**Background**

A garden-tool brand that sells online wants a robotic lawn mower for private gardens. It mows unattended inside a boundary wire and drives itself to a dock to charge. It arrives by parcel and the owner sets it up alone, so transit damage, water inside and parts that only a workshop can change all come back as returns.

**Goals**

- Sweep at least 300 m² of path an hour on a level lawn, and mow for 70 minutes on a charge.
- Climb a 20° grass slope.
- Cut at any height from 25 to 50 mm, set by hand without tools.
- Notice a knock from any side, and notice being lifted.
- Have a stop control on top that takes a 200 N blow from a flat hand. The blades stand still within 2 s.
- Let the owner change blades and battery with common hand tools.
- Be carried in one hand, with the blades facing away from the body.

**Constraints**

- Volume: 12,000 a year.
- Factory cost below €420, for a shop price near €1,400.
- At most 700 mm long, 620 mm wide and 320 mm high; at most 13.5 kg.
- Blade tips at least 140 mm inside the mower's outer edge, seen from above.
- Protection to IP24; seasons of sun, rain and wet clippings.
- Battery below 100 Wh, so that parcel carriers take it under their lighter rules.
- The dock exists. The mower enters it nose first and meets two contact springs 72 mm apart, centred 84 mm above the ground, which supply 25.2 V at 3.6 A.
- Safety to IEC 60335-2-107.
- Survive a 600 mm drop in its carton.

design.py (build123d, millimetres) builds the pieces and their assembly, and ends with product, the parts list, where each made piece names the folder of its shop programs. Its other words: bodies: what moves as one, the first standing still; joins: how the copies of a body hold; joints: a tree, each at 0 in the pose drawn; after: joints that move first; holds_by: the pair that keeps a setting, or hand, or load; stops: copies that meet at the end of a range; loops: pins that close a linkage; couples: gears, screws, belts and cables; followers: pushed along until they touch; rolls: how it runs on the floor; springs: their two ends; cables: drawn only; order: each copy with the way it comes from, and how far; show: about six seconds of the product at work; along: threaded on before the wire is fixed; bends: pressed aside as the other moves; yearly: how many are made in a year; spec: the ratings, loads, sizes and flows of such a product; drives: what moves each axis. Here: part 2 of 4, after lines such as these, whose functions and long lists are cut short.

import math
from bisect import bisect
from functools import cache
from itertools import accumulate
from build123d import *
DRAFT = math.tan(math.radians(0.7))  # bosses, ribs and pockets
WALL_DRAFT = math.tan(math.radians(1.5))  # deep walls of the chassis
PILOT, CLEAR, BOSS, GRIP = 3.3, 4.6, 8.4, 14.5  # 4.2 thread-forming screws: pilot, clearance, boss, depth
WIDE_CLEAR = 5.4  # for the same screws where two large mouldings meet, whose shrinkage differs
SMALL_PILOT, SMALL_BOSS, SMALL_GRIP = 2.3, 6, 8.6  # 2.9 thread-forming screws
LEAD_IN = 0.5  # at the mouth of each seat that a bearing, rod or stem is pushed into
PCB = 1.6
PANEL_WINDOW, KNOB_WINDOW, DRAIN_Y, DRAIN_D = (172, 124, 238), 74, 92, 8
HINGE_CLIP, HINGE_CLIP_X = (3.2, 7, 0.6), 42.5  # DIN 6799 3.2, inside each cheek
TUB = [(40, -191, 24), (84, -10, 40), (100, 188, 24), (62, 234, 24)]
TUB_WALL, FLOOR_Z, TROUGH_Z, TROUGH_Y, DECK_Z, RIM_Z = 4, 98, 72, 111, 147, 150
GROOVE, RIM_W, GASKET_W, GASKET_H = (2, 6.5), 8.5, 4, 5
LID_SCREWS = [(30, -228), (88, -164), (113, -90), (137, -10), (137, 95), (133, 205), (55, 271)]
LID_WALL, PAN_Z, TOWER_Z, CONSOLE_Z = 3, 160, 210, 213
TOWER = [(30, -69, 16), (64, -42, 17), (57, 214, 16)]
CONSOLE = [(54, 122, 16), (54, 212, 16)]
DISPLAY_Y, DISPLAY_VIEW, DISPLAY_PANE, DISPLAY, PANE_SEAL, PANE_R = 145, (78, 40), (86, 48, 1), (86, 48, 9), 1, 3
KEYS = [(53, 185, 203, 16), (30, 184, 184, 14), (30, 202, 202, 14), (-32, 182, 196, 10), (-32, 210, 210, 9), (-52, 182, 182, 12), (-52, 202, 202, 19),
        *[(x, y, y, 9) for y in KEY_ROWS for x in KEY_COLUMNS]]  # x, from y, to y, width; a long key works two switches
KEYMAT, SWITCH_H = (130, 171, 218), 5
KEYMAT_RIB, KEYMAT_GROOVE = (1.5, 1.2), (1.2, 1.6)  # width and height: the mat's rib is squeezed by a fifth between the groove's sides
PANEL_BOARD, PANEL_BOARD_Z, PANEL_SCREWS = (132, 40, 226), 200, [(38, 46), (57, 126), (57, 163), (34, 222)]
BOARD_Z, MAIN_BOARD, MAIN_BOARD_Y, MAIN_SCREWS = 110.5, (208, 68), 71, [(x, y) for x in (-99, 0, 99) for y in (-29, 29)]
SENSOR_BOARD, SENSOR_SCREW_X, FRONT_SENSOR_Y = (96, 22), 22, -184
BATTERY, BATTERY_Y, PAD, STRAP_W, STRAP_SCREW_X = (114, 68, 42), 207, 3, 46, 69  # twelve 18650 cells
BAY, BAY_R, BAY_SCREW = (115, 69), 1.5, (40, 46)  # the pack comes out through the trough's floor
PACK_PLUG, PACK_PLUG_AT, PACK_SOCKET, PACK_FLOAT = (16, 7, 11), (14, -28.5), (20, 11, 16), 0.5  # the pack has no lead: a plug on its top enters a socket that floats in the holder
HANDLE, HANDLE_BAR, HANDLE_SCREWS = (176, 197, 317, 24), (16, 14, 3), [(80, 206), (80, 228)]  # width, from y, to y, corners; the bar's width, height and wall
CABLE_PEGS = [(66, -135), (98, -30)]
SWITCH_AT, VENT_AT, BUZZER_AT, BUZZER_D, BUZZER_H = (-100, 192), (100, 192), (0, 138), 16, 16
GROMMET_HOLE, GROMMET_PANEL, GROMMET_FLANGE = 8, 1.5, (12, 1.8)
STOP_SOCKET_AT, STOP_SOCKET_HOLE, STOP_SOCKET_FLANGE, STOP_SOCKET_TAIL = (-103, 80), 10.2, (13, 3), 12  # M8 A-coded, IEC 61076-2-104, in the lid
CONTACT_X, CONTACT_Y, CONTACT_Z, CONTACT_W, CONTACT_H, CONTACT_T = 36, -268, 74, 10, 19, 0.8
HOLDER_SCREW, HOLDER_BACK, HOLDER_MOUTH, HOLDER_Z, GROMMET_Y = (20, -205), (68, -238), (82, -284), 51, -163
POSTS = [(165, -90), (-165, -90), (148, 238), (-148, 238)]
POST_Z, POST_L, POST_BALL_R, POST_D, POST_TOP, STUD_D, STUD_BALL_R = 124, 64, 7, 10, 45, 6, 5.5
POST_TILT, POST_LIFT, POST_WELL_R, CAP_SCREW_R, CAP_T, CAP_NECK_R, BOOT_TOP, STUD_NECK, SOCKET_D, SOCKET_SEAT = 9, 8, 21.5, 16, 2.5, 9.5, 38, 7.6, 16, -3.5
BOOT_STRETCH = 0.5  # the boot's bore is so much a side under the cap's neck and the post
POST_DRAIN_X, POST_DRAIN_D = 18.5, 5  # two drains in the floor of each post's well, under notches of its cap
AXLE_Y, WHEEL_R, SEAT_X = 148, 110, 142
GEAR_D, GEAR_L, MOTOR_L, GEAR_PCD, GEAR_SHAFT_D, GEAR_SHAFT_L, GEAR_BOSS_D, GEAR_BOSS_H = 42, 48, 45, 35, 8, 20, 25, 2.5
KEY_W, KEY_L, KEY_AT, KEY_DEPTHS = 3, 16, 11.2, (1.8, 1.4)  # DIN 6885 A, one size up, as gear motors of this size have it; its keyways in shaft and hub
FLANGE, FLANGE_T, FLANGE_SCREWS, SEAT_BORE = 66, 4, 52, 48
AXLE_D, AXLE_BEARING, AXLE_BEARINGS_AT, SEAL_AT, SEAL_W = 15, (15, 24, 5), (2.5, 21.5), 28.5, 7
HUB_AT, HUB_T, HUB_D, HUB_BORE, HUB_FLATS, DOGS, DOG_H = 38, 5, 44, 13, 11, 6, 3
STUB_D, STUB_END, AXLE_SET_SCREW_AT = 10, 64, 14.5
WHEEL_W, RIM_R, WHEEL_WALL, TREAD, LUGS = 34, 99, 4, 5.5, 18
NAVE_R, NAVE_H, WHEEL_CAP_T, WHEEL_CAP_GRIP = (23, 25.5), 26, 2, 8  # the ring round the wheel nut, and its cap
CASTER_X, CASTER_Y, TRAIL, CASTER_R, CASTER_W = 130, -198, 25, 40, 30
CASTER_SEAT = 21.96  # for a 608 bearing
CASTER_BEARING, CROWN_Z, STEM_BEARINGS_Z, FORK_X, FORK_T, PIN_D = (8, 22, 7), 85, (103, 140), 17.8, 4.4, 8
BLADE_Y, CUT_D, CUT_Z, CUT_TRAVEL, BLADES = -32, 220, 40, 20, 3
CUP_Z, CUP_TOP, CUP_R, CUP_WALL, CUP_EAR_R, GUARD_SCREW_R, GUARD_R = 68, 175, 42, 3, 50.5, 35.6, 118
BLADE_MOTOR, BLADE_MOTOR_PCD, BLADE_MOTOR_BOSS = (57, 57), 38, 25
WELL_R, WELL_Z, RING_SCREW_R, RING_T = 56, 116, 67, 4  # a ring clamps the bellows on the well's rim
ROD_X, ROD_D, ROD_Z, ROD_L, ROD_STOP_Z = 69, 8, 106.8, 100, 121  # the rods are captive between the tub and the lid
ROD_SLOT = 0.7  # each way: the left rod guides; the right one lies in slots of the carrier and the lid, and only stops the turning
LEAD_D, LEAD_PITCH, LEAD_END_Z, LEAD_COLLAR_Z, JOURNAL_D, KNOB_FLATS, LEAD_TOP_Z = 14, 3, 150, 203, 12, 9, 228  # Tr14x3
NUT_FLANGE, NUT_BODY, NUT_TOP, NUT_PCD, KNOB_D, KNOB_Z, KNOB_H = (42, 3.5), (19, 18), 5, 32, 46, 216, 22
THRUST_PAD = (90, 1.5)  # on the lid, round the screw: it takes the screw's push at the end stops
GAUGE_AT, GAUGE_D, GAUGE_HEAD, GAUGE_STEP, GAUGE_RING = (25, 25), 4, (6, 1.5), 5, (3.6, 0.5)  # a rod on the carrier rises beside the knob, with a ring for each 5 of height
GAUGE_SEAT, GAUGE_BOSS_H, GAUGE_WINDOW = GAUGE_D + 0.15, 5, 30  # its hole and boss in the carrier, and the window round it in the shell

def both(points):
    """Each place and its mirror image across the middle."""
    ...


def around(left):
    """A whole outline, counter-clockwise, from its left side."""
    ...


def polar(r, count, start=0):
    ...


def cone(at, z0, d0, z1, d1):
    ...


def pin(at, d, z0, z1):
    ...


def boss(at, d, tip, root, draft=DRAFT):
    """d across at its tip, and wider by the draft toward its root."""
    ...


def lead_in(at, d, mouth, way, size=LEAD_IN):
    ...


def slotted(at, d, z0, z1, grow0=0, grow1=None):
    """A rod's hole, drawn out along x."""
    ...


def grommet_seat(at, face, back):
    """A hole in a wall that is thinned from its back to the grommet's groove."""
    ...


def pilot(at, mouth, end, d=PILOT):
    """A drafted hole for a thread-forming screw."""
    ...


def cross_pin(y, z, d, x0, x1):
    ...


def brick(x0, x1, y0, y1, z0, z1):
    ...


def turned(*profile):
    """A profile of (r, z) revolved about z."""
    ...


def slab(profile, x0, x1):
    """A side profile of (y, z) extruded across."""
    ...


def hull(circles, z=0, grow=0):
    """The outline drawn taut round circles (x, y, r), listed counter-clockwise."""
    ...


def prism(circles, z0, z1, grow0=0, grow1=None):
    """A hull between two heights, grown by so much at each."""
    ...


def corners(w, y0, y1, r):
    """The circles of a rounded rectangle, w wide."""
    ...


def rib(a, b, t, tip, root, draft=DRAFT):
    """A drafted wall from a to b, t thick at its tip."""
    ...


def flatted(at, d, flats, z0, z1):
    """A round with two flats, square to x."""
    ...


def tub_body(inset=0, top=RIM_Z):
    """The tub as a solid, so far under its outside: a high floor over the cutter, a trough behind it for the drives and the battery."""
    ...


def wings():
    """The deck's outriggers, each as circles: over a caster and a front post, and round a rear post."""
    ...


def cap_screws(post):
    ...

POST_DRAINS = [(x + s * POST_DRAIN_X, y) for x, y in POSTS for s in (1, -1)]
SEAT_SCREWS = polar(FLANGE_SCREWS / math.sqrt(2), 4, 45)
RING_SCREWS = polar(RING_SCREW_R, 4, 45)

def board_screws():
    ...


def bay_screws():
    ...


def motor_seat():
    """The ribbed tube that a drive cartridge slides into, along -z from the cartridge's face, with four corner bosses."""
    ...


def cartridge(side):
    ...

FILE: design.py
def make_tub():
    floor, trough, under, axis = FLOOR_Z + TUB_WALL, TROUGH_Z + TUB_WALL, DECK_Z - TUB_WALL, (0, BLADE_Y)
    outline, casters, rods = around(TUB), both([(CASTER_X, CASTER_Y)]), both([(ROD_X, BLADE_Y)])
    od, low, high = CASTER_BEARING[1], *STEM_BEARINGS_Z
    bay, front, rear = corners(BAY[0], BATTERY_Y - BAY[1] / 2, BATTERY_Y + BAY[1] / 2, BAY_R), POSTS[0], POSTS[2]
    ring_screws, from_below = [(x, BLADE_Y + y) for x, y in RING_SCREWS], [*bay_screws(), *both(HANDLE_SCREWS)]
    with BuildPart() as tub:
        # outside: body, rim with its gasket groove, outriggers and their ribs, post wells, caster tubes, motor seats
        add(tub_body(0, DECK_Z))
        add([prism(outline, under, DECK_Z, RIM_W - 0.1, RIM_W), prism(outline, DECK_Z, RIM_Z, RIM_W), *[prism(wing, under, DECK_Z, -0.1, 0) for wing in wings()]])
        add([s for at in both(LID_SCREWS) for s in (boss(at, 12, under, DECK_Z), boss(at, 11.8, RIM_Z, DECK_Z), boss(at, BOSS, RIM_Z - GRIP, under))])
        add([*[cone(at, POST_Z - 3, 2 * POST_WELL_R + 5.8, under, 2 * POST_WELL_R + 7.4) for at in POSTS], *[boss(at, od + 5, low, under) for at in casters]])
        stays = [((55, -200), (CASTER_X, CASTER_Y), 104), ((80, -135), (CASTER_X, CASTER_Y), 104), ((CASTER_X, CASTER_Y), front, 130), ((85, -125), front, 124), ((105, -55), front, 124), ((95, 220), rear, 124), ((72, 247), rear, 124)]
        add([rib((s * a[0], a[1]), (s * b[0], b[1]), 2.2, z, under) for a, b, z in stays for s in (1, -1)])
        add([s for at in POSTS for s in (boss(at, 16, POST_Z - 5.5, POST_Z - 3), *[boss(p, SMALL_BOSS, POST_Z - SMALL_GRIP, POST_Z - 3) for p in cap_screws(at)])])
        add([cartridge(side) * motor_seat() for side in (1, -1)])
        add([tub_body(TUB_WALL, RIM_Z + 1), prism(outline, DECK_Z, RIM_Z + 1, GROOVE[1]) - prism(outline, DECK_Z, RIM_Z + 1, GROOVE[0])], mode=Mode.SUBTRACT)
        # inside: the cutter's well with its ribs, rod and ring bosses, board bosses, the battery bay's coaming, blind bosses for its cover and the handle, cable pegs
        add(boss(axis, 2 * (WELL_R + TUB_WALL), WELL_Z, floor))
        add([s for at in ring_screws for s in (boss(at, BOSS, WELL_Z, floor), rib(axis, at, 2, WELL_Z - 2, floor))])
        add([s for at in rods for s in (boss(at, ROD_D + 5, ROD_STOP_Z, floor), rib(axis, (at[0] * 1.25, BLADE_Y), 2, WELL_Z - 2, floor))])
        add([rib(axis, (r * math.sin(a), BLADE_Y - r * math.cos(a)), 2.2, floor + 6, floor) for r, turn in ((125, 0), (125, 22), (88, 45), (104, 120)) for a in {math.radians(turn), -math.radians(turn)}])
        add([*[boss(at, SMALL_BOSS, BOARD_Z, floor) for at in board_screws()], *[boss(at, BOSS, FLOOR_Z + GRIP + 1.5, floor) for at in both([HOLDER_SCREW])]])
        add([boss(at, BOSS, trough + GRIP, trough) for at in both([(STRAP_SCREW_X, BATTERY_Y)])])
        add([prism(bay, trough, trough + 10, 2.5, 2.35), *[boss(at, BOSS, TROUGH_Z + GRIP + 1.5, trough) for at in from_below]])
        add([boss((x + dx, y), 3.5, floor + 14, floor) for x, y in both(CABLE_PEGS) for dx in (-6.5, 6.5)])
        add(boss(axis, 2 * WELL_R, WELL_Z, FLOOR_Z), mode=Mode.SUBTRACT)
        # holes
        add([*[pilot(at, WELL_Z, floor) for at in ring_screws], *[cone(at, POST_Z, 2 * POST_WELL_R, DECK_Z, 2 * POST_WELL_R + 1.6) for at in POSTS],
             *[cartridge(side) * boss((0, 0), SEAT_BORE - 0.5, -24, 0) for side in (1, -1)]], mode=Mode.SUBTRACT)
        add([s for at in POSTS for s in (Solid.make_sphere(POST_BALL_R + 0.15, Plane((*at, POST_Z))), *[pilot(p, POST_Z, POST_Z - SMALL_GRIP, SMALL_PILOT) for p in cap_screws(at)])], mode=Mode.SUBTRACT)
        add([boss(at, POST_DRAIN_D, POST_Z - 3, POST_Z) for at in POST_DRAINS], mode=Mode.SUBTRACT)
        add([*[pin(at, 11, POST_Z - 8, POST_Z) for at in POSTS], *[boss(at, od - 2.6, low, DECK_Z) for at in casters], *[cone(at, floor, ROD_D - 1.9, ROD_Z, ROD_D - 1.5) for at in rods]], mode=Mode.SUBTRACT)
        add([*[pin(at, CASTER_SEAT, z, z + CASTER_BEARING[2]) for at in casters for z in (low, high)],  # seats for 608 bearings
             *[pin(at, ROD_D - 0.04, ROD_Z, ROD_STOP_Z) for at in rods], *[pilot(at, RIM_Z, RIM_Z - GRIP) for at in both(LID_SCREWS)],
             *[cartridge(side) * pilot(at, 0, -13.5) for at in SEAT_SCREWS for side in (1, -1)],
             *[pilot(at, BOARD_Z, BOARD_Z - SMALL_GRIP, SMALL_PILOT) for at in board_screws()], *[pilot(at, FLOOR_Z, FLOOR_Z + GRIP - 0.5) for at in both([HOLDER_SCREW])],
             *[pilot(at, trough + GRIP, trough) for at in both([(STRAP_SCREW_X, BATTERY_Y)])], *[pilot(at, TROUGH_Z, TROUGH_Z + GRIP - 0.5) for at in from_below],
             *[s for at in both([(CONTACT_X, GROMMET_Y)]) for s in grommet_seat(at, FLOOR_Z, floor)],
             prism(bay, TROUGH_Z, trough + 10, 0, 0.2), boss(BUZZER_AT, BUZZER_D, TROUGH_Z, trough), pin(VENT_AT, 12, TROUGH_Z, trough), brick(SWITCH_AT[0] - 6.5, SWITCH_AT[0] + 6.5, SWITCH_AT[1] - 9.6, SWITCH_AT[1] + 9.6, TROUGH_Z, trough)], mode=Mode.SUBTRACT)
        add(brick(SWITCH_AT[0] - 9, SWITCH_AT[0] + 9, SWITCH_AT[1] - 13, SWITCH_AT[1] + 13, TROUGH_Z + 2, trough), mode=Mode.SUBTRACT)  # 2 thick for the switch's snaps
        add([*[lead_in(at, CASTER_SEAT, *mouth) for at in casters for mouth in ((low, 1), (high + CASTER_BEARING[2], -1))], *[lead_in(at, ROD_D - 0.04, ROD_STOP_Z, -1) for at in rods]], mode=Mode.SUBTRACT)
    return tub.part


def make_handle():
    """A ribbed channel, open below, that loops out behind the trough: the mower is carried by its chassis, nose down, with the blades away from the body."""
    (w, front, back, r), (bar, high, t) = HANDLE, HANDLE_BAR
    low, outline, screws = TROUGH_Z - high, corners(w, front - 2 * r, back, r), both(HANDLE_SCREWS)

    def loop(inset, top):
        less = DRAFT * (top - low)
        ahead = slab([(front + inset, low), (back, low), (back, top), (front + inset + less, top)], -w, w)
        return (prism(outline, low, top, -inset, -inset - less) - prism(outline, low, top, inset - bar, inset - bar + less)) & ahead

    with BuildPart() as room:
        add(loop(t, TROUGH_Z - t))
        add([*[rib((-w, y), (w, y), 1.8, low + 1, TROUGH_Z) for y in (217, 240, 265, 288)], *[rib((x, back - 2 * bar), (x, back), 1.8, low + 1, TROUGH_Z) for x in range(-50, 51, 25)]], mode=Mode.SUBTRACT)
    with BuildPart() as handle:
        add(loop(0, TROUGH_Z))
        fillet(handle.faces().sort_by(Axis.Z)[-1].edges(), 2.5)
        add([room.part, *[pin(at, CLEAR, low, TROUGH_Z) for at in screws]], mode=Mode.SUBTRACT)
    return handle.part


GASKET_EDGES = [(sum(GROOVE) + s * GASKET_W) / 2 for s in (1, -1)]  # outer and inner, from the tub's outline
GASKET_Z = (DECK_Z + RIM_Z - GASKET_H) / 2  # at its free height, centred between the groove's floor and the lid


def make_gasket():
    """Closed-cell EPDM sponge, soft enough that the lid stays flat between its screws."""
    outer, inner = GASKET_EDGES
    with BuildPart() as gasket:
        with BuildSketch(Plane.XY.offset(GASKET_Z)):
            add(Face(hull(around(TUB), 0, outer)))
            add(Face(hull(around(TUB), 0, inner)), mode=Mode.SUBTRACT)
        extrude(amount=GASKET_H)
    return gasket.part


def key_shape(key, z0, z1, grow0, grow1):
    x, y0, y1, w = key
    return cone((x, y0), z0, w + 2 * grow0, z1, w + 2 * grow1) if y0 == y1 else prism([(x, y0, w / 2), (x, y1, w / 2)], z0, z1, grow0, grow1)


def key_switches():
    return sorted({(x, y) for x, y0, y1, _ in KEYS for y in (y0, y1)})


def keymat_seal(width, height):
    """A band above the keymat's rim."""
    outline, face, middle = corners(*KEYMAT, 6), CONSOLE_Z - LID_WALL, -1
    return prism(outline, face, face + height, middle + width / 2) - prism(outline, face, face + height, middle - width / 2)


def make_lid():
    outline, tower, console, axis = around(TUB), around(TOWER), around(CONSOLE), (0, BLADE_Y)
    flange, pan, deck, face = RIM_Z + LID_WALL, PAN_Z - LID_WALL, TOWER_Z - LID_WALL, CONSOLE_Z - LID_WALL
    guide, follower, gauge = (ROD_X, BLADE_Y), (-ROD_X, BLADE_Y), (GAUGE_AT[0], BLADE_Y + GAUGE_AT[1])
    flare, window = WALL_DRAFT * (TOWER_Z - PAN_Z), lambda size, z0, z1, r: prism(corners(size[0], DISPLAY_Y - size[1] / 2, DISPLAY_Y + size[1] / 2, r), z0, z1)
    with BuildPart() as lid:
        add([prism(outline, RIM_Z, flange, RIM_W), *[pin(at, 13, RIM_Z, flange) for at in both(LID_SCREWS)]])
        add([prism(outline, RIM_Z - 3, RIM_Z, -0.5, -0.4), prism(outline, flange, PAN_Z, 0.5, 0.2), prism(tower, PAN_Z, TOWER_Z, flare, 0)])  # locating lip, pan, tower
        fillet(lid.faces().sort_by(Axis.Z)[-1].edges(), 2)
        add(prism(console, TOWER_Z, CONSOLE_Z, 0, -1))
        fillet(lid.faces().sort_by(Axis.Z)[-1].edges(), 1.5)
        add([prism(outline, RIM_Z - 4, pan, -2.5, -2.8), prism(tower, pan, deck, flare - LID_WALL, -LID_WALL), prism(console, deck, face, -LID_WALL, -LID_WALL - 0.5)], mode=Mode.SUBTRACT)
        ribs = [*[((0, -213), (0, -85))], *[((s * 79, y), (s * 122, y)) for y in (0, 60) for s in (1, -1)], *[((s * 74, y), (s * 122, y)) for y in (125, 185) for s in (1, -1)], ((-86, -130), (86, -130))]
        add([rib(a, b, 1.8, RIM_Z + 1, pan) for a, b in ribs])
        add([cone(axis, TOWER_Z, THRUST_PAD[0], TOWER_Z + THRUST_PAD[1], THRUST_PAD[0] - 6), boss(axis, JOURNAL_D + 6.5, KNOB_Z - 0.1, TOWER_Z), boss(guide, ROD_D + 5, deck - 6, deck), slotted(follower, ROD_D + 5, deck - 6, deck, 0, 6 * DRAFT)])
        add([boss(at, SMALL_BOSS, PANEL_BOARD_Z, face if at[1] > CONSOLE[0][1] else deck) for at in both(PANEL_SCREWS)])
        add([*[pin(at, WIDE_CLEAR, RIM_Z, flange) for at in both(LID_SCREWS)], pin(axis, JOURNAL_D + 0.2, deck, KNOB_Z), pin(guide, ROD_D + 0.15, deck - 6, deck), slotted(follower, ROD_D + 0.15, deck - 6, deck),
             *[pilot(at, PANEL_BOARD_Z, PANEL_BOARD_Z + SMALL_GRIP, SMALL_PILOT) for at in both(PANEL_SCREWS)], *[key_shape(key, face, CONSOLE_Z, 0.4, 0.4) for key in KEYS],
             window(DISPLAY_VIEW, face, CONSOLE_Z, 1), keymat_seal(*KEYMAT_GROOVE), pin(STOP_SOCKET_AT, STOP_SOCKET_HOLE, pan, PAN_Z), *grommet_seat(gauge, TOWER_Z + THRUST_PAD[1], deck)], mode=Mode.SUBTRACT)
        add([cone(axis, deck, JOURNAL_D + 1.6, deck + 2, JOURNAL_D + 0.2), lead_in(guide, ROD_D + 0.15, deck - 6, 1, 1), slotted(follower, ROD_D + 0.15, deck - 6, deck - 5, 1, 0)], mode=Mode.SUBTRACT)  # lead-ins: 20 degrees for the knob's O-ring
        add(prism(corners(DISPLAY_VIEW[0], DISPLAY_Y - DISPLAY_VIEW[1] / 2, DISPLAY_Y + DISPLAY_VIEW[1] / 2, 1), CONSOLE_Z - 0.7, CONSOLE_Z, 0, 2), mode=Mode.SUBTRACT)  # the window's bezel
        add(window([v + 3.4 for v in DISPLAY_PANE], face - 2, face, 3))  # a frame that locates the pane, and a rebate for its seal
        add(window([v + 0.6 for v in DISPLAY_PANE], face - 2, face + PANE_SEAL, 1.6), mode=Mode.SUBTRACT)
    return lid.part


def make_keymat():
    face, outline = CONSOLE_Z - LID_WALL, corners(*KEYMAT, 6)
    with BuildPart() as mat:
        add(prism(outline, PANEL_BOARD_Z, face, 0, -0.15))
        add(prism(outline, PANEL_BOARD_Z, face - 1.2, -1.7, -1.9), mode=Mode.SUBTRACT)
        add([keymat_seal(*KEYMAT_RIB), *[key_shape(key, face, CONSOLE_Z + 1.2, 0, -0.15) for key in KEYS]])
        add([boss(at, 4, PANEL_BOARD_Z + SWITCH_H + 0.4, face - 1.2) for at in key_switches()])  # plungers
    return mat.part


def plate(w, h, t, r, holes=(), d=3.2):
    with BuildPart() as part:
        with BuildSketch():
            RectangleRounded(w, h, r)
            if holes:
                with Locations(*holes):
                    Circle(d / 2, mode=Mode.SUBTRACT)
        extrude(amount=t)
    return part.part


def make_display_pane():
    return plate(*DISPLAY_PANE, PANE_R)


PANE_SEAL_SHAPE = (DISPLAY_PANE[:2], (DISPLAY_VIEW[0] + 1, DISPLAY_VIEW[1] + 1), 1.5 * PANE_SEAL, PANE_R, 1)  # outside, inside, thickness, their corners


def frame(outside, inside, thickness, outer_r, inner_r):
    with BuildPart() as seal:
        with BuildSketch():
            RectangleRounded(*outside, outer_r)
            RectangleRounded(*inside, inner_r, mode=Mode.SUBTRACT)
        extrude(amount=thickness)
    return seal.part


def make_pane_seal():
    """Foam, squeezed by a third between pane and lid."""
    return frame(*PANE_SEAL_SHAPE)


PANEL_BOARD_Y = (PANEL_BOARD[1] + PANEL_BOARD[2]) / 2
PANEL_BOARD_SHAPE = (PANEL_BOARD[0], PANEL_BOARD[2] - PANEL_BOARD[1], PCB, 10, [(x, y - PANEL_BOARD_Y) for x, y in both(PANEL_SCREWS)])
MAIN_BOARD_SHAPE = (*MAIN_BOARD, PCB, 3, MAIN_SCREWS)
SENSOR_BOARD_SHAPE = (*SENSOR_BOARD, PCB, 2, both([(SENSOR_SCREW_X, 0)]))


def make_panel_board():
    return plate(*PANEL_BOARD_SHAPE)


def make_main_board():
    return plate(*MAIN_BOARD_SHAPE)


def make_sensor_board():
    return plate(*SENSOR_BOARD_SHAPE)


BATTERY_Z = TROUGH_Z + TUB_WALL + PAD
STRAP_Z, STRAP_FOOT_Z, STRAP_T = BATTERY_Z + BATTERY[2] + PAD, TROUGH_Z + TUB_WALL + GRIP, 3
REAR_SENSOR_Z = STRAP_Z + STRAP_T + SMALL_GRIP
PAD_SHAPE = (100, 40, PAD + 1, 4)  # squeezed by a quarter


def make_battery_pad():
    return plate(*PAD_SHAPE)


def make_battery_holder():
    """A hat over the pack, which also carries the rear wire sensor and, in a ribbed tab, the pack's socket."""
    half, t, (sx, sy), (w, d) = BATTERY[0] / 2 + 0.8, STRAP_T, PACK_PLUG_AT, (v / 2 + PACK_FLOAT for v in PACK_SOCKET[:2])
    section = [(0, STRAP_Z), (half, STRAP_Z), (half + 1, STRAP_FOOT_Z), (STRAP_SCREW_X + 8, STRAP_FOOT_Z), (STRAP_SCREW_X + 8, STRAP_FOOT_Z + t), (half + 1 + t, STRAP_FOOT_Z + t), (half + t, STRAP_Z + t), (0, STRAP_Z + t)]
    with BuildPart() as hat:
        with BuildSketch(Plane.XZ):
            Polygon(*section, align=None)
            mirror(about=Plane.YZ)
        extrude(amount=STRAP_W, both=True)
        add(rib((-90, 0), (90, 0), STRAP_W - 1, STRAP_Z + t, STRAP_FOOT_Z), mode=Mode.INTERSECT)
        add([*[boss(at, SMALL_BOSS, REAR_SENSOR_Z, STRAP_Z + t) for at in both([(SENSOR_SCREW_X, 0)])], *[rib((-half, y), (half, y), 1.8, STRAP_Z + t + 5, STRAP_Z + t) for y in (-18, 18)]])
        add([prism([(sx + u, v, r) for u, v, r in corners(2 * w + 12, sy - d - 4, -16, 2)], STRAP_Z, STRAP_Z + t, 0, -0.05), *[rib((x, sy - d - 1), (x, -18), 1.8, STRAP_Z + t + 5, STRAP_Z + t) for x in (sx - w - 4, sx + w + 4)]])
        add(brick(sx - w, sx + w, sy - d, sy + d, STRAP_Z, STRAP_Z + t), mode=Mode.SUBTRACT)
        add([*[pilot(at, REAR_SENSOR_Z, STRAP_Z + t, SMALL_PILOT) for at in both([(SENSOR_SCREW_X, 0)])], *[pin(at, CLEAR, STRAP_FOOT_Z, STRAP_FOOT_Z + t) for at in both([(STRAP_SCREW_X, 0)])]], mode=Mode.SUBTRACT)
    return hat.part


BAY_SEAL_SHAPE, BAY_SEAL_GAP, BAY_COVER_T, BAY_COVER_RIM = ((126, 80), (BAY[0] - 1, BAY[1] - 1), 3, 8, 4), 2, 3, 7


def make_battery_seal():
    """Foam, stretched round the cover's plinth and squeezed by a third against the tub."""
    return frame(*BAY_SEAL_SHAPE)


def make_battery_cover():
    """Closes the bay from below. Its plinth carries the pack, and four feet round the screws set the seal's squeeze."""
    (x, y), t, face = BAY_SCREW, BAY_COVER_T, TROUGH_Z - BAY_SEAL_GAP
    under, rim, top, screws = face - t, face - t - BAY_COVER_RIM, BATTERY_Z - PAD, both([(x, -y), (x, y)])
    outline, plinth = around([(x, -y, 7.5), (59, -36, 8), (59, 36, 8), (x, y, 7.5)]), corners(BAY[0] - 1, 0.5 - BAY[1] / 2, BAY[1] / 2 - 0.5, BAY_SEAL_SHAPE[4])
    with BuildPart() as room:
        add([prism(outline, rim, under, -2, -2.15), prism(plinth, under, top - t, -t, -t - 0.15)])
        add([*[rib((u, -60), (u, 60), 1.8, rim + 1, top) for u in (-x - 9, 9 - x, 0, x - 9, x + 9)], rib((-70, 0), (70, 0), 1.8, rim + 1, top)], mode=Mode.SUBTRACT)
    with BuildPart() as lid:
        add([prism(outline, rim, face, 0, -0.15), prism(plinth, face, top, 0, -0.15), *[boss(at, BOSS, TROUGH_Z, face) for at in screws]])
        add([room.part, *[pin(at, CLEAR, under, TROUGH_Z) for at in screws]], mode=Mode.SUBTRACT)
    return lid.part


CONTACT_SCREW_AT, CONTACT_SIDE, CONTACT_TAIL, CONTACT_BEND, HOLDER_WALL = 5.5, 17, 24, 0.8, 3
CONTACT_RELIEF, CONTACT_HOLES = 3, [(3.1, CONTACT_SCREW_AT), (2, CONTACT_TAIL - 3)]  # for the screw and the lead


def holder_room():
    """The funnel that the dock's tongue enters, less a finger for each contact and a rib between them."""
    (back_x, back), (mouth_x, mouth), t = HOLDER_BACK, HOLDER_MOUTH, HOLDER_WALL
    section = lambda x, y, grow: Wire.make_polygon([(s * x, y, z) for s, z in ((1, HOLDER_Z + t - grow), (1, FLOOR_Z - t + grow), (-1, FLOOR_Z - t + grow), (-1, HOLDER_Z + t - grow))])
    finger = lambda x, w, tip, low: Solid.make_loft([Wire.make_polygon([(x + s * (w / 2 + g), y, z) for s, z in ((1, low - g * (x == 0)), (1, FLOOR_Z), (-1, FLOOR_Z), (-1, low - g * (x == 0)))])
                                                     for y, g in ((tip, 0), (back, DRAFT * (back - tip)))], ruled=True)
    with BuildPart() as room:
        add(Solid.make_loft([section(mouth_x - t, mouth, DRAFT * (back - mouth)), section(back_x - t + 0.8, back - t, 0)], ruled=True))
        add([*[finger(x, 7.6, CONTACT_Y + 1.6, CONTACT_Z + CONTACT_T) for x in (CONTACT_X, -CONTACT_X)], finger(0, 2, back - 18, CONTACT_Z - 6)], mode=Mode.SUBTRACT)
    return room.part


def make_contact_holder():
    """A hood under the nose, open ahead; a drain under each contact also lets the driver reach its screw."""
    (back_x, back), (mouth_x, mouth), y, finger_z = HOLDER_BACK, HOLDER_MOUTH, CONTACT_Y + CONTACT_SCREW_AT, CONTACT_Z + CONTACT_T
    level = lambda z, g: Wire.make_polygon([(mouth_x - g, mouth, z), (back_x - g, back - g, z), (g - back_x, back - g, z), (g - mouth_x, mouth, z)])
    with BuildPart() as hood:
        add(Solid.make_loft([level(HOLDER_Z, DRAFT * (FLOOR_Z - HOLDER_Z)), level(FLOOR_Z, 0)], ruled=True))
        add(prism(around([(back_x - 8, back - 3, 4), (*HOLDER_SCREW, 9)]), FLOOR_Z - HOLDER_WALL, FLOOR_Z))
        add(holder_room(), mode=Mode.SUBTRACT)
        for x in (CONTACT_X, -CONTACT_X):
            add([pin((x, y), SMALL_PILOT, finger_z, finger_z + SMALL_GRIP + 2), cone((x, y), finger_z + SMALL_GRIP + 2, 3.4, FLOOR_Z, 3.8), rib((x, y + 5), (x, back - 3.5), 3.4, finger_z + 2.2, FLOOR_Z),
                 pin((x, y), 9, HOLDER_Z, HOLDER_Z + HOLDER_WALL), Solid.make_cylinder(2, 5, Plane((x, back - 4, CONTACT_Z - 1.4), z_dir=(0, 1, 0)))], mode=Mode.SUBTRACT)  # screw, cores, drain, the lead's hole
        add([pin(at, CLEAR, FLOOR_Z - HOLDER_WALL, FLOOR_Z) for at in both([HOLDER_SCREW])], mode=Mode.SUBTRACT)
    return hood.part


def make_contact():
    """Its nose lies on z = 0, with y up; two sides and a tail for the screw and the lead are folded back along z."""
    t, r, half = CONTACT_T, CONTACT_BEND, CONTACT_W / 2
    flat = half - t - r
    with BuildPart() as contact:
        with BuildSketch(Plane.XZ.offset(-CONTACT_H)):
            with Locations((0, CONTACT_SIDE)):
                RectangleRounded(CONTACT_W, 2 * CONTACT_SIDE, t + r)
                RectangleRounded(CONTACT_W - 2 * t, 2 * (CONTACT_SIDE - t), r, mode=Mode.SUBTRACT)
            Rectangle(2 * CONTACT_W, 2 * CONTACT_SIDE, mode=Mode.INTERSECT)
        extrude(amount=CONTACT_H - CONTACT_RELIEF)
        with BuildSketch(Plane.YZ):
            with Locations((CONTACT_TAIL, CONTACT_TAIL)):
                RectangleRounded(2 * CONTACT_TAIL, 2 * CONTACT_TAIL, t + r)
                RectangleRounded(2 * (CONTACT_TAIL - t), 2 * (CONTACT_TAIL - t), r, mode=Mode.SUBTRACT)
            Rectangle(2 * CONTACT_H, 2 * CONTACT_TAIL, mode=Mode.INTERSECT)
        extrude(amount=flat, both=True)
        add([Solid.make_cylinder(d / 2, 2, Plane((0, -0.5, z), z_dir=(0, 1, 0))) for d, z in CONTACT_HOLES], mode=Mode.SUBTRACT)
    return contact.part


# ---------------------------------------------------------------- shell posts: the origin is the middle of the lower ball

def revolved(*profile):
    with BuildPart() as part:
        with BuildSketch(Plane.XZ):
            Polygon(*profile, align=None)
        revolve(axis=Axis.Z)
    return part.part


def cap_flare(z):
    """The post lies along the cap's flare when it has leaned its whole way."""
    lean, side = math.radians(POST_TILT), (POST_D - 1.1) / 2 + DRAFT * POST_TOP
    return round(side / math.cos(lean) + z * math.tan(lean - math.atan(DRAFT)) + 0.02, 2), z


CAP_THROAT = cap_flare(4.4)
CAP_BEAD = [(CAP_NECK_R - 0.05, 5.3), (CAP_NECK_R + 0.35, 6.2), (CAP_NECK_R - 0.2, 8)]  # the boot snaps over it
POST_BORE = 6.2
STUD_CLIP_Z = -math.sqrt(POST_BALL_R ** 2 - (POST_BORE / 2) ** 2) - POST_LIFT - 0.7
STUD_END = STUD_CLIP_Z - 2.5


def make_post():
    with BuildPart() as post:
        Sphere(POST_BALL_R)
        add(boss((0, 0), POST_D - 1.1, POST_TOP, 0))
        Hole(POST_BORE / 2)
    return post.part


def make_post_stud():
    r, neck = STUD_D / 2, STUD_NECK / 2
    with BuildPart() as stud:
        add(turned((0, STUD_END), (r - 0.5, STUD_END), (r, STUD_END + 0.5), (r, STUD_CLIP_Z - 0.05), (2.5, STUD_CLIP_Z - 0.05), (2.5, STUD_CLIP_Z + 0.7), (r, STUD_CLIP_Z + 0.7),
                   (r, POST_TOP), (neck, POST_TOP), (neck, POST_L), (0, POST_L)))
        with Locations((0, 0, POST_L)):
            Sphere(STUD_BALL_R)
    return stud.part


def make_post_cap():
    with BuildPart() as cap:
        add(turned((CAP_THROAT[0], 0), (POST_WELL_R - 0.3, 0), (POST_WELL_R - 0.4, CAP_T), (CAP_NECK_R, CAP_T), *CAP_BEAD, cap_flare(CAP_BEAD[-1][1]), CAP_THROAT))
        Sphere(POST_BALL_R + 0.15, mode=Mode.SUBTRACT)
        with Locations(*cap_screws((0, 0))):
            Hole(1.6)
        add([boss(at, DRAIN_D, 0, CAP_T) for at in both([(POST_WELL_R, 0)])], mode=Mode.SUBTRACT)  # notches over the well's drains
    return cap.part


def make_post_boot():
    """The rubber spring that stands the post upright, 70 Shore A; it is stretched over the cap's neck and the post."""
    grip = lambda z: (POST_D - 1.1) / 2 + DRAFT * (POST_TOP - z)
    bore = [(grip(BOOT_TOP), BOOT_TOP), (grip(29), 29), (CAP_NECK_R - 0.2, 12), *reversed(CAP_BEAD), (CAP_NECK_R, CAP_T)]
    return revolved((CAP_NECK_R + 3, CAP_T), (CAP_NECK_R + 2.6, 13), (grip(30) + 2.8, 30), (grip(BOOT_TOP) + 2.6, BOOT_TOP), *[(r - BOOT_STRETCH, z) for r, z in bore])


def make_shell_socket():
    """The origin is the middle of the stud's ball, which snaps in past the lip; the shell's boss stands on the flange and grips two barb rings."""
    r, flange = SOCKET_D / 2 + 0.3, SOCKET_D / 2 + 2
    with BuildPart() as socket:
        add(turned((0, 0), (4.7, 0), (4.7, -3.2), (6.4, -STUD_BALL_R), (flange, -STUD_BALL_R), (flange, SOCKET_SEAT), (r, SOCKET_SEAT), (r, -2.4), (r + 0.3, -2.1), (r, -0.3), (r + 0.3, 0), (r - 0.08, 2.5),
                   (r - 1.6, 5.6), (3.2, r), (0, r)))
        Sphere(STUD_BALL_R + 0.03, mode=Mode.SUBTRACT)
    return socket.part


# ---------------------------------------------------------------- drive: z runs outward from the gearbox's face

DRIVE_SEAT, DRIVE_SEAT_START, DRIVE_SEAT_END = AXLE_BEARING[1] - 0.04, GEAR_BOSS_H + 0.6, AXLE_BEARINGS_AT[1] + AXLE_BEARING[2]


RING_GROOVE = (48.4, 53.8, 1.5)  # for an O-ring 49 x 2, squeezed by a quarter


def ring_groove(z):
    return washer(*RING_GROOVE).moved(Pos(0, 0, z))


def make_drive_housing():
    od, end, square = AXLE_BEARING[1], SEAL_AT + SEAL_W + 0.5, corners(FLANGE, -FLANGE / 2, FLANGE / 2, 7)
    with BuildPart() as housing:
        add(prism(square, 0, FLANGE_T + 4, 0, -0.15))
        add(prism(square, FLANGE_T, FLANGE_T + 4, -2.3, -2.2), mode=Mode.SUBTRACT)
        add(boss((0, 0), od + 4.4, end, FLANGE_T))
        for turn in range(45, 360, 90):
            with Locations(Rotation(0, 0, turn)):
                add(slab([(od / 2, FLANGE_T), (31, FLANGE_T), (30.5, FLANGE_T + 3), (od / 2, end - 4)], -3, 3) & rib((0, 0), (0, 35), 1.8, end, FLANGE_T))
        add(turned((GEAR_D / 2 + 0.2, 0), (GEAR_D / 2 + 0.35, -6), (SEAT_BORE / 2 - 0.6, -6), (SEAT_BORE / 2 - 0.2, -5.2), (SEAT_BORE / 2 - 0.1, 0)))  # spigot
        add(ring_groove(0), mode=Mode.SUBTRACT)
        add(turned((0, 0), (GEAR_BOSS_D / 2 + 0.15, 0), (GEAR_BOSS_D / 2 + 0.1, GEAR_BOSS_H), (DRIVE_SEAT / 2, DRIVE_SEAT_START), (DRIVE_SEAT / 2, DRIVE_SEAT_END), (10.3, DRIVE_SEAT_END),
                   (10.3, SEAL_AT), (od / 2 - 0.02, SEAL_AT), (od / 2 - 0.02, end - 0.5), (od / 2 + 0.3, end), (0, end)),
            mode=Mode.SUBTRACT)  # seats for the gearbox's boss, for two 6802 bearings, which that boss shuts in, and for a 15 x 24 x 7 seal
        with PolarLocations(GEAR_PCD / 2, 4):
            Hole(1.7)
        with GridLocations(FLANGE_SCREWS, FLANGE_SCREWS, 2, 2):
            Hole(CLEAR / 2)
    return housing.part


AXLE_COLLAR, AXLE_BORE_END, FLATS_END, STUB_RELIEF = 17.6, GEAR_SHAFT_L + 1.5, HUB_AT + HUB_T + 3.5, (7.6, 3)
FLATS_POINT = 1.5  # a cone that runs in under the flats leads the drive disc on, whose bore stays sharp to bear on the narrow shoulder
KEYWAY_TO, KEYWAY_RELIEF = GEAR_SHAFT_D / 2 + KEY_DEPTHS[1], (11, 2)  # the slotting tool runs out into the relief
KEYWAY_START = 7.4  # behind a counterbore as wide as the relief


def make_wheel_shaft():
    start, (near, far), r, stub = AXLE_BEARINGS_AT[0], AXLE_BEARINGS_AT, AXLE_D / 2, STUB_D / 2
    near, thread, bore = near + AXLE_BEARING[2], FLATS_END + STUB_RELIEF[1], GEAR_SHAFT_D / 2
    wide, point = KEYWAY_RELIEF[0] / 2, math.tan(math.radians(20))
    with BuildPart() as shaft:
        with BuildSketch(Plane.XZ):
            Polygon((wide, start), (r - 0.4, start), (r, start + 0.4), (r, near), (AXLE_COLLAR / 2, near), (AXLE_COLLAR / 2, far), (r, far), (r, HUB_AT - 1.2), (r - 0.4, HUB_AT), (HUB_BORE / 2, HUB_AT),
                    (HUB_BORE / 2, FLATS_END - FLATS_POINT), (HUB_BORE / 2 - FLATS_POINT, FLATS_END), (STUB_RELIEF[0] / 2, FLATS_END), (STUB_RELIEF[0] / 2, thread), (stub, thread), (stub, STUB_END - 1), (stub - 1, STUB_END),
                    (0, STUB_END), (0, AXLE_BORE_END + bore * point), (bore, AXLE_BORE_END), (bore, KEYWAY_START), (wide, KEYWAY_START - (wide - bore) * point), align=None)
        revolve(axis=Axis.Z)
        add([brick(0, KEYWAY_TO, -KEY_W / 2, KEY_W / 2, start, AXLE_BORE_END), pin((0, 0), KEYWAY_RELIEF[0], AXLE_BORE_END - KEYWAY_RELIEF[1], AXLE_BORE_END)], mode=Mode.SUBTRACT)
        add([brick(s * HUB_FLATS / 2, s * HUB_BORE, -HUB_BORE, HUB_BORE, HUB_AT, FLATS_END) for s in (1, -1)], mode=Mode.SUBTRACT)
        add(cross_pin(0, AXLE_SET_SCREW_AT, 4, 0, -AXLE_COLLAR), mode=Mode.SUBTRACT)  # M4, opposite the key
    return shaft.part


DISC_BORE = (HUB_BORE + 0.12, HUB_FLATS + 0.12)


def dogs(z0, z1, grow=0):
    return [prism([(*a, 2 + grow), (*b, 2 + grow)], z0, z1) for a, b in zip(polar(12.5, DOGS, 30), polar(HUB_D / 2 - 4, DOGS, 30))]


def make_drive_disc():
    with BuildPart() as disc:
        with BuildSketch():
            Circle(HUB_D / 2)
        extrude(amount=HUB_T)
        add(dogs(HUB_T, HUB_T + DOG_H))
        add(flatted((0, 0), *DISC_BORE, 0, HUB_T), mode=Mode.SUBTRACT)
    return disc.part


WHEEL_MID = WHEEL_W / 2 - 1  # the wheel's origin is on the drive disc's face


def rim_outside():
    """The rim's outside from edge to edge: drafted both ways, with a bead that keys the tread."""
    return [(RIM_R - 0.3, -1), (RIM_R, WHEEL_MID - 1.5), (RIM_R + 1.2, WHEEL_MID - 1.2), (RIM_R + 1.2, WHEEL_MID + 1.2), (RIM_R, WHEEL_MID + 1.5), (RIM_R - 0.3, WHEEL_W - 1)]


def make_drive_wheel():
    t, inner = WHEEL_WALL, RIM_R - WHEEL_WALL
    with BuildPart() as wheel:
        with BuildSketch(Plane.XZ):
            Polygon((0, 0), (30, 0), (inner, WHEEL_MID - t / 2), (inner + 0.3, -1), *rim_outside(), (inner + 0.3, WHEEL_W - 1), (inner, WHEEL_MID + t / 2), (30, t),
                    (NAVE_R[1] + 0.3, t), (NAVE_R[1], NAVE_H), (NAVE_R[0], NAVE_H), (NAVE_R[0] - 0.3, t), (0, t), align=None)
        revolve(axis=Axis.Z)
        with PolarLocations(0, 12):
            add(slab([(24, 2), (30, 2), (inner + 2, WHEEL_MID), (inner + 2, WHEEL_W - 4), (24, WHEEL_W - 10)], -3, 3) & rib((0, 20), (0, RIM_R), 2.2, WHEEL_W, 0))
        add([*dogs(0, t, 0.15), pin((0, 0), HUB_BORE + 0.25, 0, t)], mode=Mode.SUBTRACT)
    return wheel.part


def make_wheel_cap():
    """Pushed into the wheel's nave, over the nut, where two barb rings hold it; the origin is on the nave's rim."""
    (r, rim), t, low = NAVE_R, WHEEL_CAP_T, -WHEEL_CAP_GRIP
    barbs = [p for z in (low + 2, low + 4.5) for p in ((r + 0.3, z), (r - 0.1, z + 0.4))]
    return revolved((0, 0), (r - 2.2, 0), (r - 2, low), (r - 0.6, low), *barbs, (r, 0), (rim, 0), (rim - 0.05, t - 0.8), (rim - 0.8, t), (0, t))


def make_tread():
    base = RIM_R + TREAD
    with BuildPart() as tread:
        with BuildSketch(Plane.XZ):
            Polygon(*reversed(rim_outside()), (base - 1.5, -1), (base - 0.3, 0.5), (base, WHEEL_MID), (base - 0.3, WHEEL_W - 2.5), (base - 1.5, WHEEL_W - 1), align=None)
        revolve(axis=Axis.Z)
        for way, start in ((1, 0), (-1, 180 / LUGS)):  # two staggered rows of lugs
            section = lambda z, top, half: Wire.make_polygon([(base - 2, -half - 1.5, z), (top, -half, z), (top, half, z), (base - 2, half + 1.5, z)])
            lug = Solid.make_loft([section(WHEEL_MID, WHEEL_R, 2.6), section(WHEEL_MID + way * (WHEEL_W / 2 - 2), WHEEL_R - 0.3, 2.3)], ruled=True)
            with PolarLocations(0, LUGS, start):
                add(lug)
    return tread.part


# ---------------------------------------------------------------- casters

def headed_pin(d, head, grip, groove, width, tail):
    """A pin along +z from under its head, with a groove for an E-clip."""
    r, end = d / 2, grip + width + tail
    return revolved((0, -head[1]), (head[0] / 2 - 0.4, -head[1]), (head[0] / 2, 0.4 - head[1]), (head[0] / 2, 0), (r, 0), (r, grip), (groove / 2, grip), (groove / 2, grip + width),
                    (r, grip + width), (r, end - 0.6), (r - 0.6, end), (0, end))

STEM_SEAT, STEM_GRIP, AXLE_GRIP = PIN_D - 0.05, STEM_BEARINGS_Z[1] + CASTER_BEARING[2] - CROWN_Z + 0.3, 2 * FORK_X + 3.8  # the clips have end play
CASTER_STEM, CASTER_AXLE = ((PIN_D, (13, 3), grip, 7, 0.95, 2.5) for grip in (STEM_GRIP, AXLE_GRIP))  # grooves for DIN 6799 7


def make_caster_stem():
    return headed_pin(*CASTER_STEM)


def make_caster_axle():
    return headed_pin(*CASTER_AXLE)


def make_caster_fork():
    """The origin is on the ground under the stem."""
    top, eye, y0, y1 = CROWN_Z + FORK_T, 10, -12, TRAIL + 12
    with BuildPart() as fork:
        add(prism(corners(2 * FORK_X + 5.2, y0 - 1.5, y1 + 1.5, 1), CROWN_Z, top, 0, -0.1))
        with BuildSketch(Plane.YZ) as leg:
            with Locations((TRAIL, CASTER_R)):
                Circle(eye)
            Polygon((y0, CROWN_Z), (TRAIL - eye * 0.8, CASTER_R - eye * 0.6), (TRAIL + eye, CASTER_R), (y1, CROWN_Z), align=None)
        legs = extrude(amount=FORK_X + 4, both=True, mode=Mode.PRIVATE)
        add([legs & rib((x, y0 - 5), (x, y1 + 5), 3.1, CASTER_R - eye - 0.5, CROWN_Z) for x in (FORK_X, -FORK_X)])
        add([boss((0, 0), 15.5, STEM_BEARINGS_Z[0] - 2, top), pin((0, 0), 12, STEM_BEARINGS_Z[0] - 2, STEM_BEARINGS_Z[0])])
        add([slab([(0, top), (y1 - 2, top), (y1 - 2.2, top + 1), (0, top + 7)], x - 3, x + 3) & rib((x, -5), (x, y1), 2, top + 8, top) for x in (4.5, -4.5)])
        add([pin((0, 0), STEM_SEAT, CROWN_Z, STEM_BEARINGS_Z[0]), lead_in((0, 0), STEM_SEAT, CROWN_Z, 1), cross_pin(TRAIL, CASTER_R, PIN_D + 0.12, -25, 25)], mode=Mode.SUBTRACT)
    return fork.part


def make_caster_wheel():
    half, (_, od, width), r = CASTER_W / 2, CASTER_BEARING, CASTER_R
    with BuildPart() as wheel:
        with BuildSketch(Plane.XZ):
            with BuildLine():
                Polyline((r - 1.8, half - 2), (r - 2.6, half - 1), (r - 3.8, half - 1), (r - 4.1, 1.5), (od / 2 + 2.7, 1.5), (od / 2 + 2.4, half), (od / 2 + 0.4, half), (CASTER_SEAT / 2, half - 0.5),
                         (CASTER_SEAT / 2, half - width), (od / 2 - 1.7, half - width), (od / 2 - 1.85, 0))  # seats for 608 bearings
                mirror(about=Plane.XZ)
                ThreePointArc((r - 1.8, half - 2), (r, 0), (r - 1.8, 2 - half))
            make_face()
        revolve(axis=Axis.Z)
        add([rib(a, b, 1.8, way * (half - 3), way) for a, b in zip(polar(od / 2 + 2, 6, 30), polar(r - 3.2, 6, 30)) for way in (1, -1)])
    return wheel.part


# ---------------------------------------------------------------- cutter: the origin is on the ground under its axis

CUP_EARS, GUARD_SCREWS, NUT_SCREWS = polar(CUP_EAR_R, 4, 45), polar(GUARD_SCREW_R, 4), polar(NUT_PCD / 2, 3, 90)
CUP_FLANGE_R, CARRIER_T, SLEEVE_Z, SLEEVE_BORE, LEAD_EXIT_Z = CUP_R + 4.5, 3, ROD_STOP_Z + CUT_TRAVEL, ROD_D + 0.3, CUP_TOP - 12


CUP_DRAFT, STUB_DRAFT = (math.tan(math.radians(a)) for a in (1, 3.5))  # of the casting: its deep core, and its short bosses and pins
CUP_EAR_H, CUP_BOSS_H, CUP_TAPPED, CUP_DRILLED, CUP_GATE = 8, 15, 9, 12, 30  # the holes are M4; the gate has a flat on the flange
GAUGE_LIP = TOWER_Z + THRUST_PAD[1] + GROMMET_FLANGE[1]  # the height is read at the top of the gauge's seal
GAUGE_RINGS = [(GAUGE_RING[0], z - GAUGE_RING[1] / 2, z + GAUGE_RING[1] / 2) for h in range(-CUT_TRAVEL, CUT_TRAVEL + 1, GAUGE_STEP) for z in [GAUGE_LIP + h]]  # d, from, to
GAUGE_CLIP_Z = CUP_TOP + CARRIER_T + GAUGE_BOSS_H


def lead_notch():
    return rib((0, CUP_R - 6), (0, CUP_R + 8), 8, LEAD_EXIT_Z - 4, CUP_TOP + 1, STUB_DRAFT)


def make_motor_cup(drilled=True):
    """Die-cast, to carry the motor's 16 W from its face into the fan's wash and the tub's air."""
    floor, under, ear = CUP_Z + CUP_WALL, CUP_TOP - 3, CUP_TOP - CUP_EAR_H
    with BuildPart() as room:
        add(boss((0, 0), 2 * (CUP_R - CUP_WALL), floor, CUP_TOP, CUP_DRAFT))
        fillet(room.edges().sort_by(Axis.Z)[0], 1.5)
        add([s for at, out in zip(GUARD_SCREWS, polar(CUP_R, 4)) for s in (boss(at, 7, CUP_Z + CUP_BOSS_H, floor, STUB_DRAFT), rib(at, out, 6.4, CUP_Z + CUP_BOSS_H, floor, STUB_DRAFT))], mode=Mode.SUBTRACT)
    with BuildPart() as cup:
        add(boss((0, 0), 2 * CUP_R, CUP_Z, CUP_TOP))
        fillet(cup.edges().sort_by(Axis.Z)[0], 0.8)
        add(cone((0, 0), under, 2 * CUP_FLANGE_R - 0.4, CUP_TOP, 2 * CUP_FLANGE_R))
        fillet(cup.edges().filter_by(GeomType.CIRCLE).filter_by_position(Axis.Z, under - 0.1, under + 0.1).sort_by(SortBy.RADIUS)[0], 1)
        add(brick(CUP_R - CUP_WALL, CUP_FLANGE_R + 0.5, -CUP_GATE / 2, CUP_GATE / 2, under, CUP_TOP))
        add([s for at in CUP_EARS for s in (boss(at, 8, ear, CUP_TOP, STUB_DRAFT), rib((0, 0), at, 3, ear + 1, CUP_TOP, STUB_DRAFT))])
        add(boss((0, 0), BLADE_MOTOR_BOSS + 4, CUP_Z - 6, CUP_Z, STUB_DRAFT))  # the labyrinth's skirt, inside the heads of the motor's screws
        add([room.part, boss((0, 0), BLADE_MOTOR_BOSS + 0.1, floor, CUP_Z - 6, STUB_DRAFT), lead_notch()], mode=Mode.SUBTRACT)
        (bore, od, deep), lean = RING_GROOVE, 0.15
        add(turned((bore / 2 - lean, floor), (bore / 2 + lean, floor - deep), (od / 2 - lean, floor - deep), (od / 2 + lean, floor)), mode=Mode.SUBTRACT)  # the O-ring under the motor, outside its screws
        add([*[cone(at, CUP_TOP, 3.2, CUP_TOP - 4, 2.6) for at in CUP_EARS], *[cone(at, CUP_Z, 3.2, CUP_Z + 4, 2.6) for at in GUARD_SCREWS]], mode=Mode.SUBTRACT)  # cored leads for the drill
        if drilled:
            add([*[pin(at, 4, ear, CUP_TOP) for at in CUP_EARS], *[pin(at, 4.5, CUP_Z, floor) for at in polar(BLADE_MOTOR_PCD / 2, 4, 45)],
                 *[s for at in GUARD_SCREWS for s in (pin(at, 4, CUP_Z, CUP_Z + CUP_TAPPED), pin(at, 3.3, CUP_Z, CUP_Z + CUP_DRILLED - 1))]], mode=Mode.SUBTRACT)
    return cup.part


def make_carrier():
    """Closes the motor cup, holds the nut and the gauge, and slides on the two rods."""
    top, (guide, follower), waist = CUP_TOP + CARRIER_T, both([(ROD_X, 0)]), (SLEEVE_Z + CUP_TOP + CARRIER_T) / 2
    inner, flare = CUP_R - CUP_WALL + CUP_DRAFT * (CUP_TOP - CUP_Z - CUP_WALL - 4), DRAFT * (top - waist)
    with BuildPart() as carrier:
        add(prism([(ROD_X, 0, 7.5), (*CUP_EARS[0], 5.5), (0, 0, CUP_FLANGE_R), (*CUP_EARS[1], 5.5), (-ROD_X - ROD_SLOT, 0, 7.5), (*CUP_EARS[2], 5.5), (0, 0, CUP_FLANGE_R), (*CUP_EARS[3], 5.5)], CUP_TOP, top))
        add(turned((inner - 2, CUP_TOP), (inner - 1.9, CUP_TOP - 3), (inner - 0.5, CUP_TOP - 3), (inner - 0.15, CUP_TOP)))  # spigot
        add([boss(guide, ROD_D + 5.6, SLEEVE_Z, CUP_TOP), slotted(follower, ROD_D + 5.6, SLEEVE_Z, CUP_TOP, 0, DRAFT * (CUP_TOP - SLEEVE_Z))])
        add([*[boss(at, BOSS, top - GRIP + 2, CUP_TOP) for at in NUT_SCREWS], boss(GAUGE_AT, 2 * GAUGE_D, GAUGE_CLIP_Z, top)])
        add([*[rib((s * (CUP_FLANGE_R + 2), 0), (s * ROD_X, 0), 2.2, SLEEVE_Z + 8, CUP_TOP) for s in (1, -1)], *[rib((s * 24, y), (s * 58, y), 2, top + 5, top) for s in (1, -1) for y in (8, -8)]])
        add([pin((0, 0), NUT_BODY[0] + 0.2, CUP_TOP, top), pin(guide, SLEEVE_BORE, SLEEVE_Z, top), *[slotted(follower, SLEEVE_BORE, waist, z, 0, flare) for z in (SLEEVE_Z, top)],
             *[pin(at, CLEAR, CUP_TOP, top) for at in CUP_EARS], *[pilot(at, top, top - GRIP + 2) for at in NUT_SCREWS], pin(GAUGE_AT, GAUGE_SEAT, CUP_TOP, GAUGE_CLIP_Z)], mode=Mode.SUBTRACT)
        add([lead_in(guide, SLEEVE_BORE, SLEEVE_Z, 1), slotted(follower, SLEEVE_BORE, SLEEVE_Z, SLEEVE_Z + 2 * LEAD_IN, LEAD_IN + flare, 0), lead_in(GAUGE_AT, GAUGE_SEAT, CUP_TOP, 1, 0.3)], mode=Mode.SUBTRACT)
    return carrier.part


def make_height_gauge():
    """Held in the carrier between its head and a clip. The top ring stands at the seal at a cut of 20, the ninth at 60."""
    r, (head, thick), tip = GAUGE_D / 2, GAUGE_HEAD, GAUGE_LIP + CUT_TRAVEL + 1.5
    with BuildPart() as gauge:
        add(turned((0, CUP_TOP - thick), (head / 2, CUP_TOP - thick), (head / 2, CUP_TOP), (r, CUP_TOP), (r, tip - 0.8), (r - 0.8, tip), (0, tip)))
        add([pin((0, 0), 2 * GAUGE_D, z0, z1) - pin((0, 0), d, z0, z1) for d, z0, z1 in [*GAUGE_RINGS, (HINGE_CLIP[0], GAUGE_CLIP_Z, GAUGE_CLIP_Z + HINGE_CLIP[2] + 0.1)]], mode=Mode.SUBTRACT)
    return gauge.part


LEAD_COLLAR, LEAD_RELIEF, LEAD_GROOVE, KNOB_SCREW = (22, 3.6), (10, 5), (9.9, TOWER_Z + 0.5, 2), (4, 9, 12)  # the groove takes an O-ring 9.5 x 1.5; M4, tapped and drilled depth
KNOB_FLATS_Z = KNOB_Z - 0.3  # the knob is clamped on the screw's end, clear of the flats' shoulders


def make_height_screw():
    r, j, collar, (gd, gz, gw), (d, tapped, drilled) = LEAD_D / 2, JOURNAL_D / 2, LEAD_COLLAR_Z + LEAD_COLLAR[1], LEAD_GROOVE, KNOB_SCREW
    top, neck, core = LEAD_TOP_Z, LEAD_COLLAR_Z - LEAD_RELIEF[1], 1.65
    with BuildPart() as screw:
        with BuildSketch(Plane.XZ):
            Polygon((0, LEAD_END_Z + 2.5), (1.44, LEAD_END_Z), (r - 2, LEAD_END_Z), (r, LEAD_END_Z + 2), (r, neck), (LEAD_RELIEF[0] / 2, neck), (LEAD_RELIEF[0] / 2, LEAD_COLLAR_Z), (LEAD_COLLAR[0] / 2, LEAD_COLLAR_Z),
                    (LEAD_COLLAR[0] / 2, collar), (j, collar), (j, gz), (gd / 2, gz), (gd / 2, gz + gw), (j, gz + gw), (j, top - 0.8), (j - 0.8, top), (d / 2, top), (d / 2, top - tapped),
                    (core, top - tapped), (core, top - drilled), (0, top - drilled - 0.6), align=None)
        revolve(axis=Axis.Z)
        add([brick(s * KNOB_FLATS / 2, s * JOURNAL_D, -JOURNAL_D, JOURNAL_D, KNOB_FLATS_Z, top) for s in (1, -1)], mode=Mode.SUBTRACT)
    return screw.part


def make_lead_nut():
    """The origin is under its flange."""
    (flange, thick), (body, length) = NUT_FLANGE, NUT_BODY
    with BuildPart() as nut:
        add([cone((0, 0), 0, flange, thick, flange - 0.2), cone((0, 0), NUT_TOP - length, body - 0.4, 0, body), cone((0, 0), thick, body, NUT_TOP, body - 0.2)])
        Hole(LEAD_D / 2)  # Tr14x3
        with Locations(*NUT_SCREWS):
            Hole(CLEAR / 2)
    return nut.part


def make_knob():
    top, skirt_z, r = KNOB_Z + KNOB_H, KNOB_Z - 3, KNOB_D / 2 - 2
    with BuildPart() as knob:
        add(cone((0, 0), skirt_z, 2 * r, top, 2 * r - 1.6))
        fillet(knob.edges().sort_by(Axis.Z)[-1], 2)
        with PolarLocations(r, 12):
            add(cone((0, 0), skirt_z, 4, top - 3, 2.6))  # grip ribs
        add(cone((0, 0), skirt_z, 2 * r - 4.4, top - 2.5, 2 * r - 5.8), mode=Mode.SUBTRACT)
        add(boss((0, 0), JOURNAL_D + 4.4, KNOB_Z, top - 2.5))
        add([pilot((0, 0), KNOB_Z, LEAD_TOP_Z, JOURNAL_D + 0.4) & rib((0, -10), (0, 10), KNOB_FLATS + 0.08, LEAD_TOP_Z, KNOB_Z), pin((0, 0), 4.5, LEAD_TOP_Z, top), boss((0, 0), 11, LEAD_TOP_Z + 3, top)], mode=Mode.SUBTRACT)
    return knob.part


BELLOWS_T, BELLOWS_FOLDS, BELLOWS_R, BELLOWS_BEND = 1, 5, (42.3, 56), 1.2  # the folds' corners, before they are rounded
BELLOWS_FOOT, BELLOWS_BEAD = (39, 1.5, 1.7), (57.2, 2, 2.8)  # the sealing beads of its foot and its head: inner radius, width and height
FOOT_GAP, BEAD_GAP = 1.2, 2  # the heights that the guard and the ring squeeze them to


def make_bellows():
    """EPDM of 50 Shore A. The bead of its foot is clamped between the motor cup and the guard, that of its head between the tub and the ring. At the lowest cut 105 of wall span 65."""
    t, (foot, foot_w, foot_h), (bead, bead_w, bead_h), sole = BELLOWS_T, BELLOWS_FOOT, BELLOWS_BEAD, CUP_Z - FOOT_GAP
    neck, low, high, legs = CUP_R + 0.3 + t / 2, CUP_Z + 3.5, WELL_Z + t / 2, 2 * BELLOWS_FOLDS + 1
    folds = [(BELLOWS_R[k % 2], low + k * (high - low) / legs) for k in range(1, legs)]
    with BuildPart() as bellows:
        with BuildSketch(Plane.XZ):
            with BuildLine():
                FilletPolyline((foot + foot_w / 2, sole + t / 2), (neck, sole + t / 2), (neck, low), *folds, (WELL_R - 2, high), (bead + bead_w / 2, high), radius=BELLOWS_BEND)
                offset(amount=t / 2)
            make_face()
            with Locations((foot + foot_w / 2, sole + foot_h / 2)):
                SlotOverall(foot_h, foot_w, rotation=90)
            with Locations((bead + bead_w / 2, WELL_Z + BEAD_GAP / 2)):
                SlotOverall(bead_h, bead_w, rotation=90)
        revolve(axis=Axis.Z)
    return bellows.part


def make_bellows_ring():
    """Its groove squeezes the bellows' bead once the four ears seat; its inner lip shuts the bead in, and its outer lip pilots on the well."""
    bead, rim, z, top = BELLOWS_BEAD[0], WELL_R + TUB_WALL, WELL_Z, WELL_Z + RING_T
    roof, lip = z + BEAD_GAP, z + BELLOWS_T + 0.05
    with BuildPart() as ring:
        with BuildSketch(Plane.XZ):
            Polygon((bead - 2.3, lip), (bead - 0.3, lip), (bead - 0.2, roof), (rim + 0.1, roof), (rim + 0.2, z - 1), (rim + 0.6, z - 1.5), (rim + 1.9, z - 1.5), (rim + 2, z), (rim + 1.9, top),
                    (bead - 0.1, top), (bead - 0.2, top + 7), (bead - 2.15, top + 7), align=None)
        revolve(axis=Axis.Z)
        add([prism([(*at, 5), (at[0] * 0.9, at[1] * 0.9, 6.5)], z, top, 0, -0.05) - pin((0, 0), 2 * rim + 2, z, top) for at in RING_SCREWS])
        add([pin(at, CLEAR, z, top) for at in RING_SCREWS], mode=Mode.SUBTRACT)
    return ring.part


GUARD_T, GUARD_HOLE_R, GUARD_BACK, GUARD_RIM_Z = 3, 29, 88, CUT_Z - 3  # the rim hangs below the blades at every height
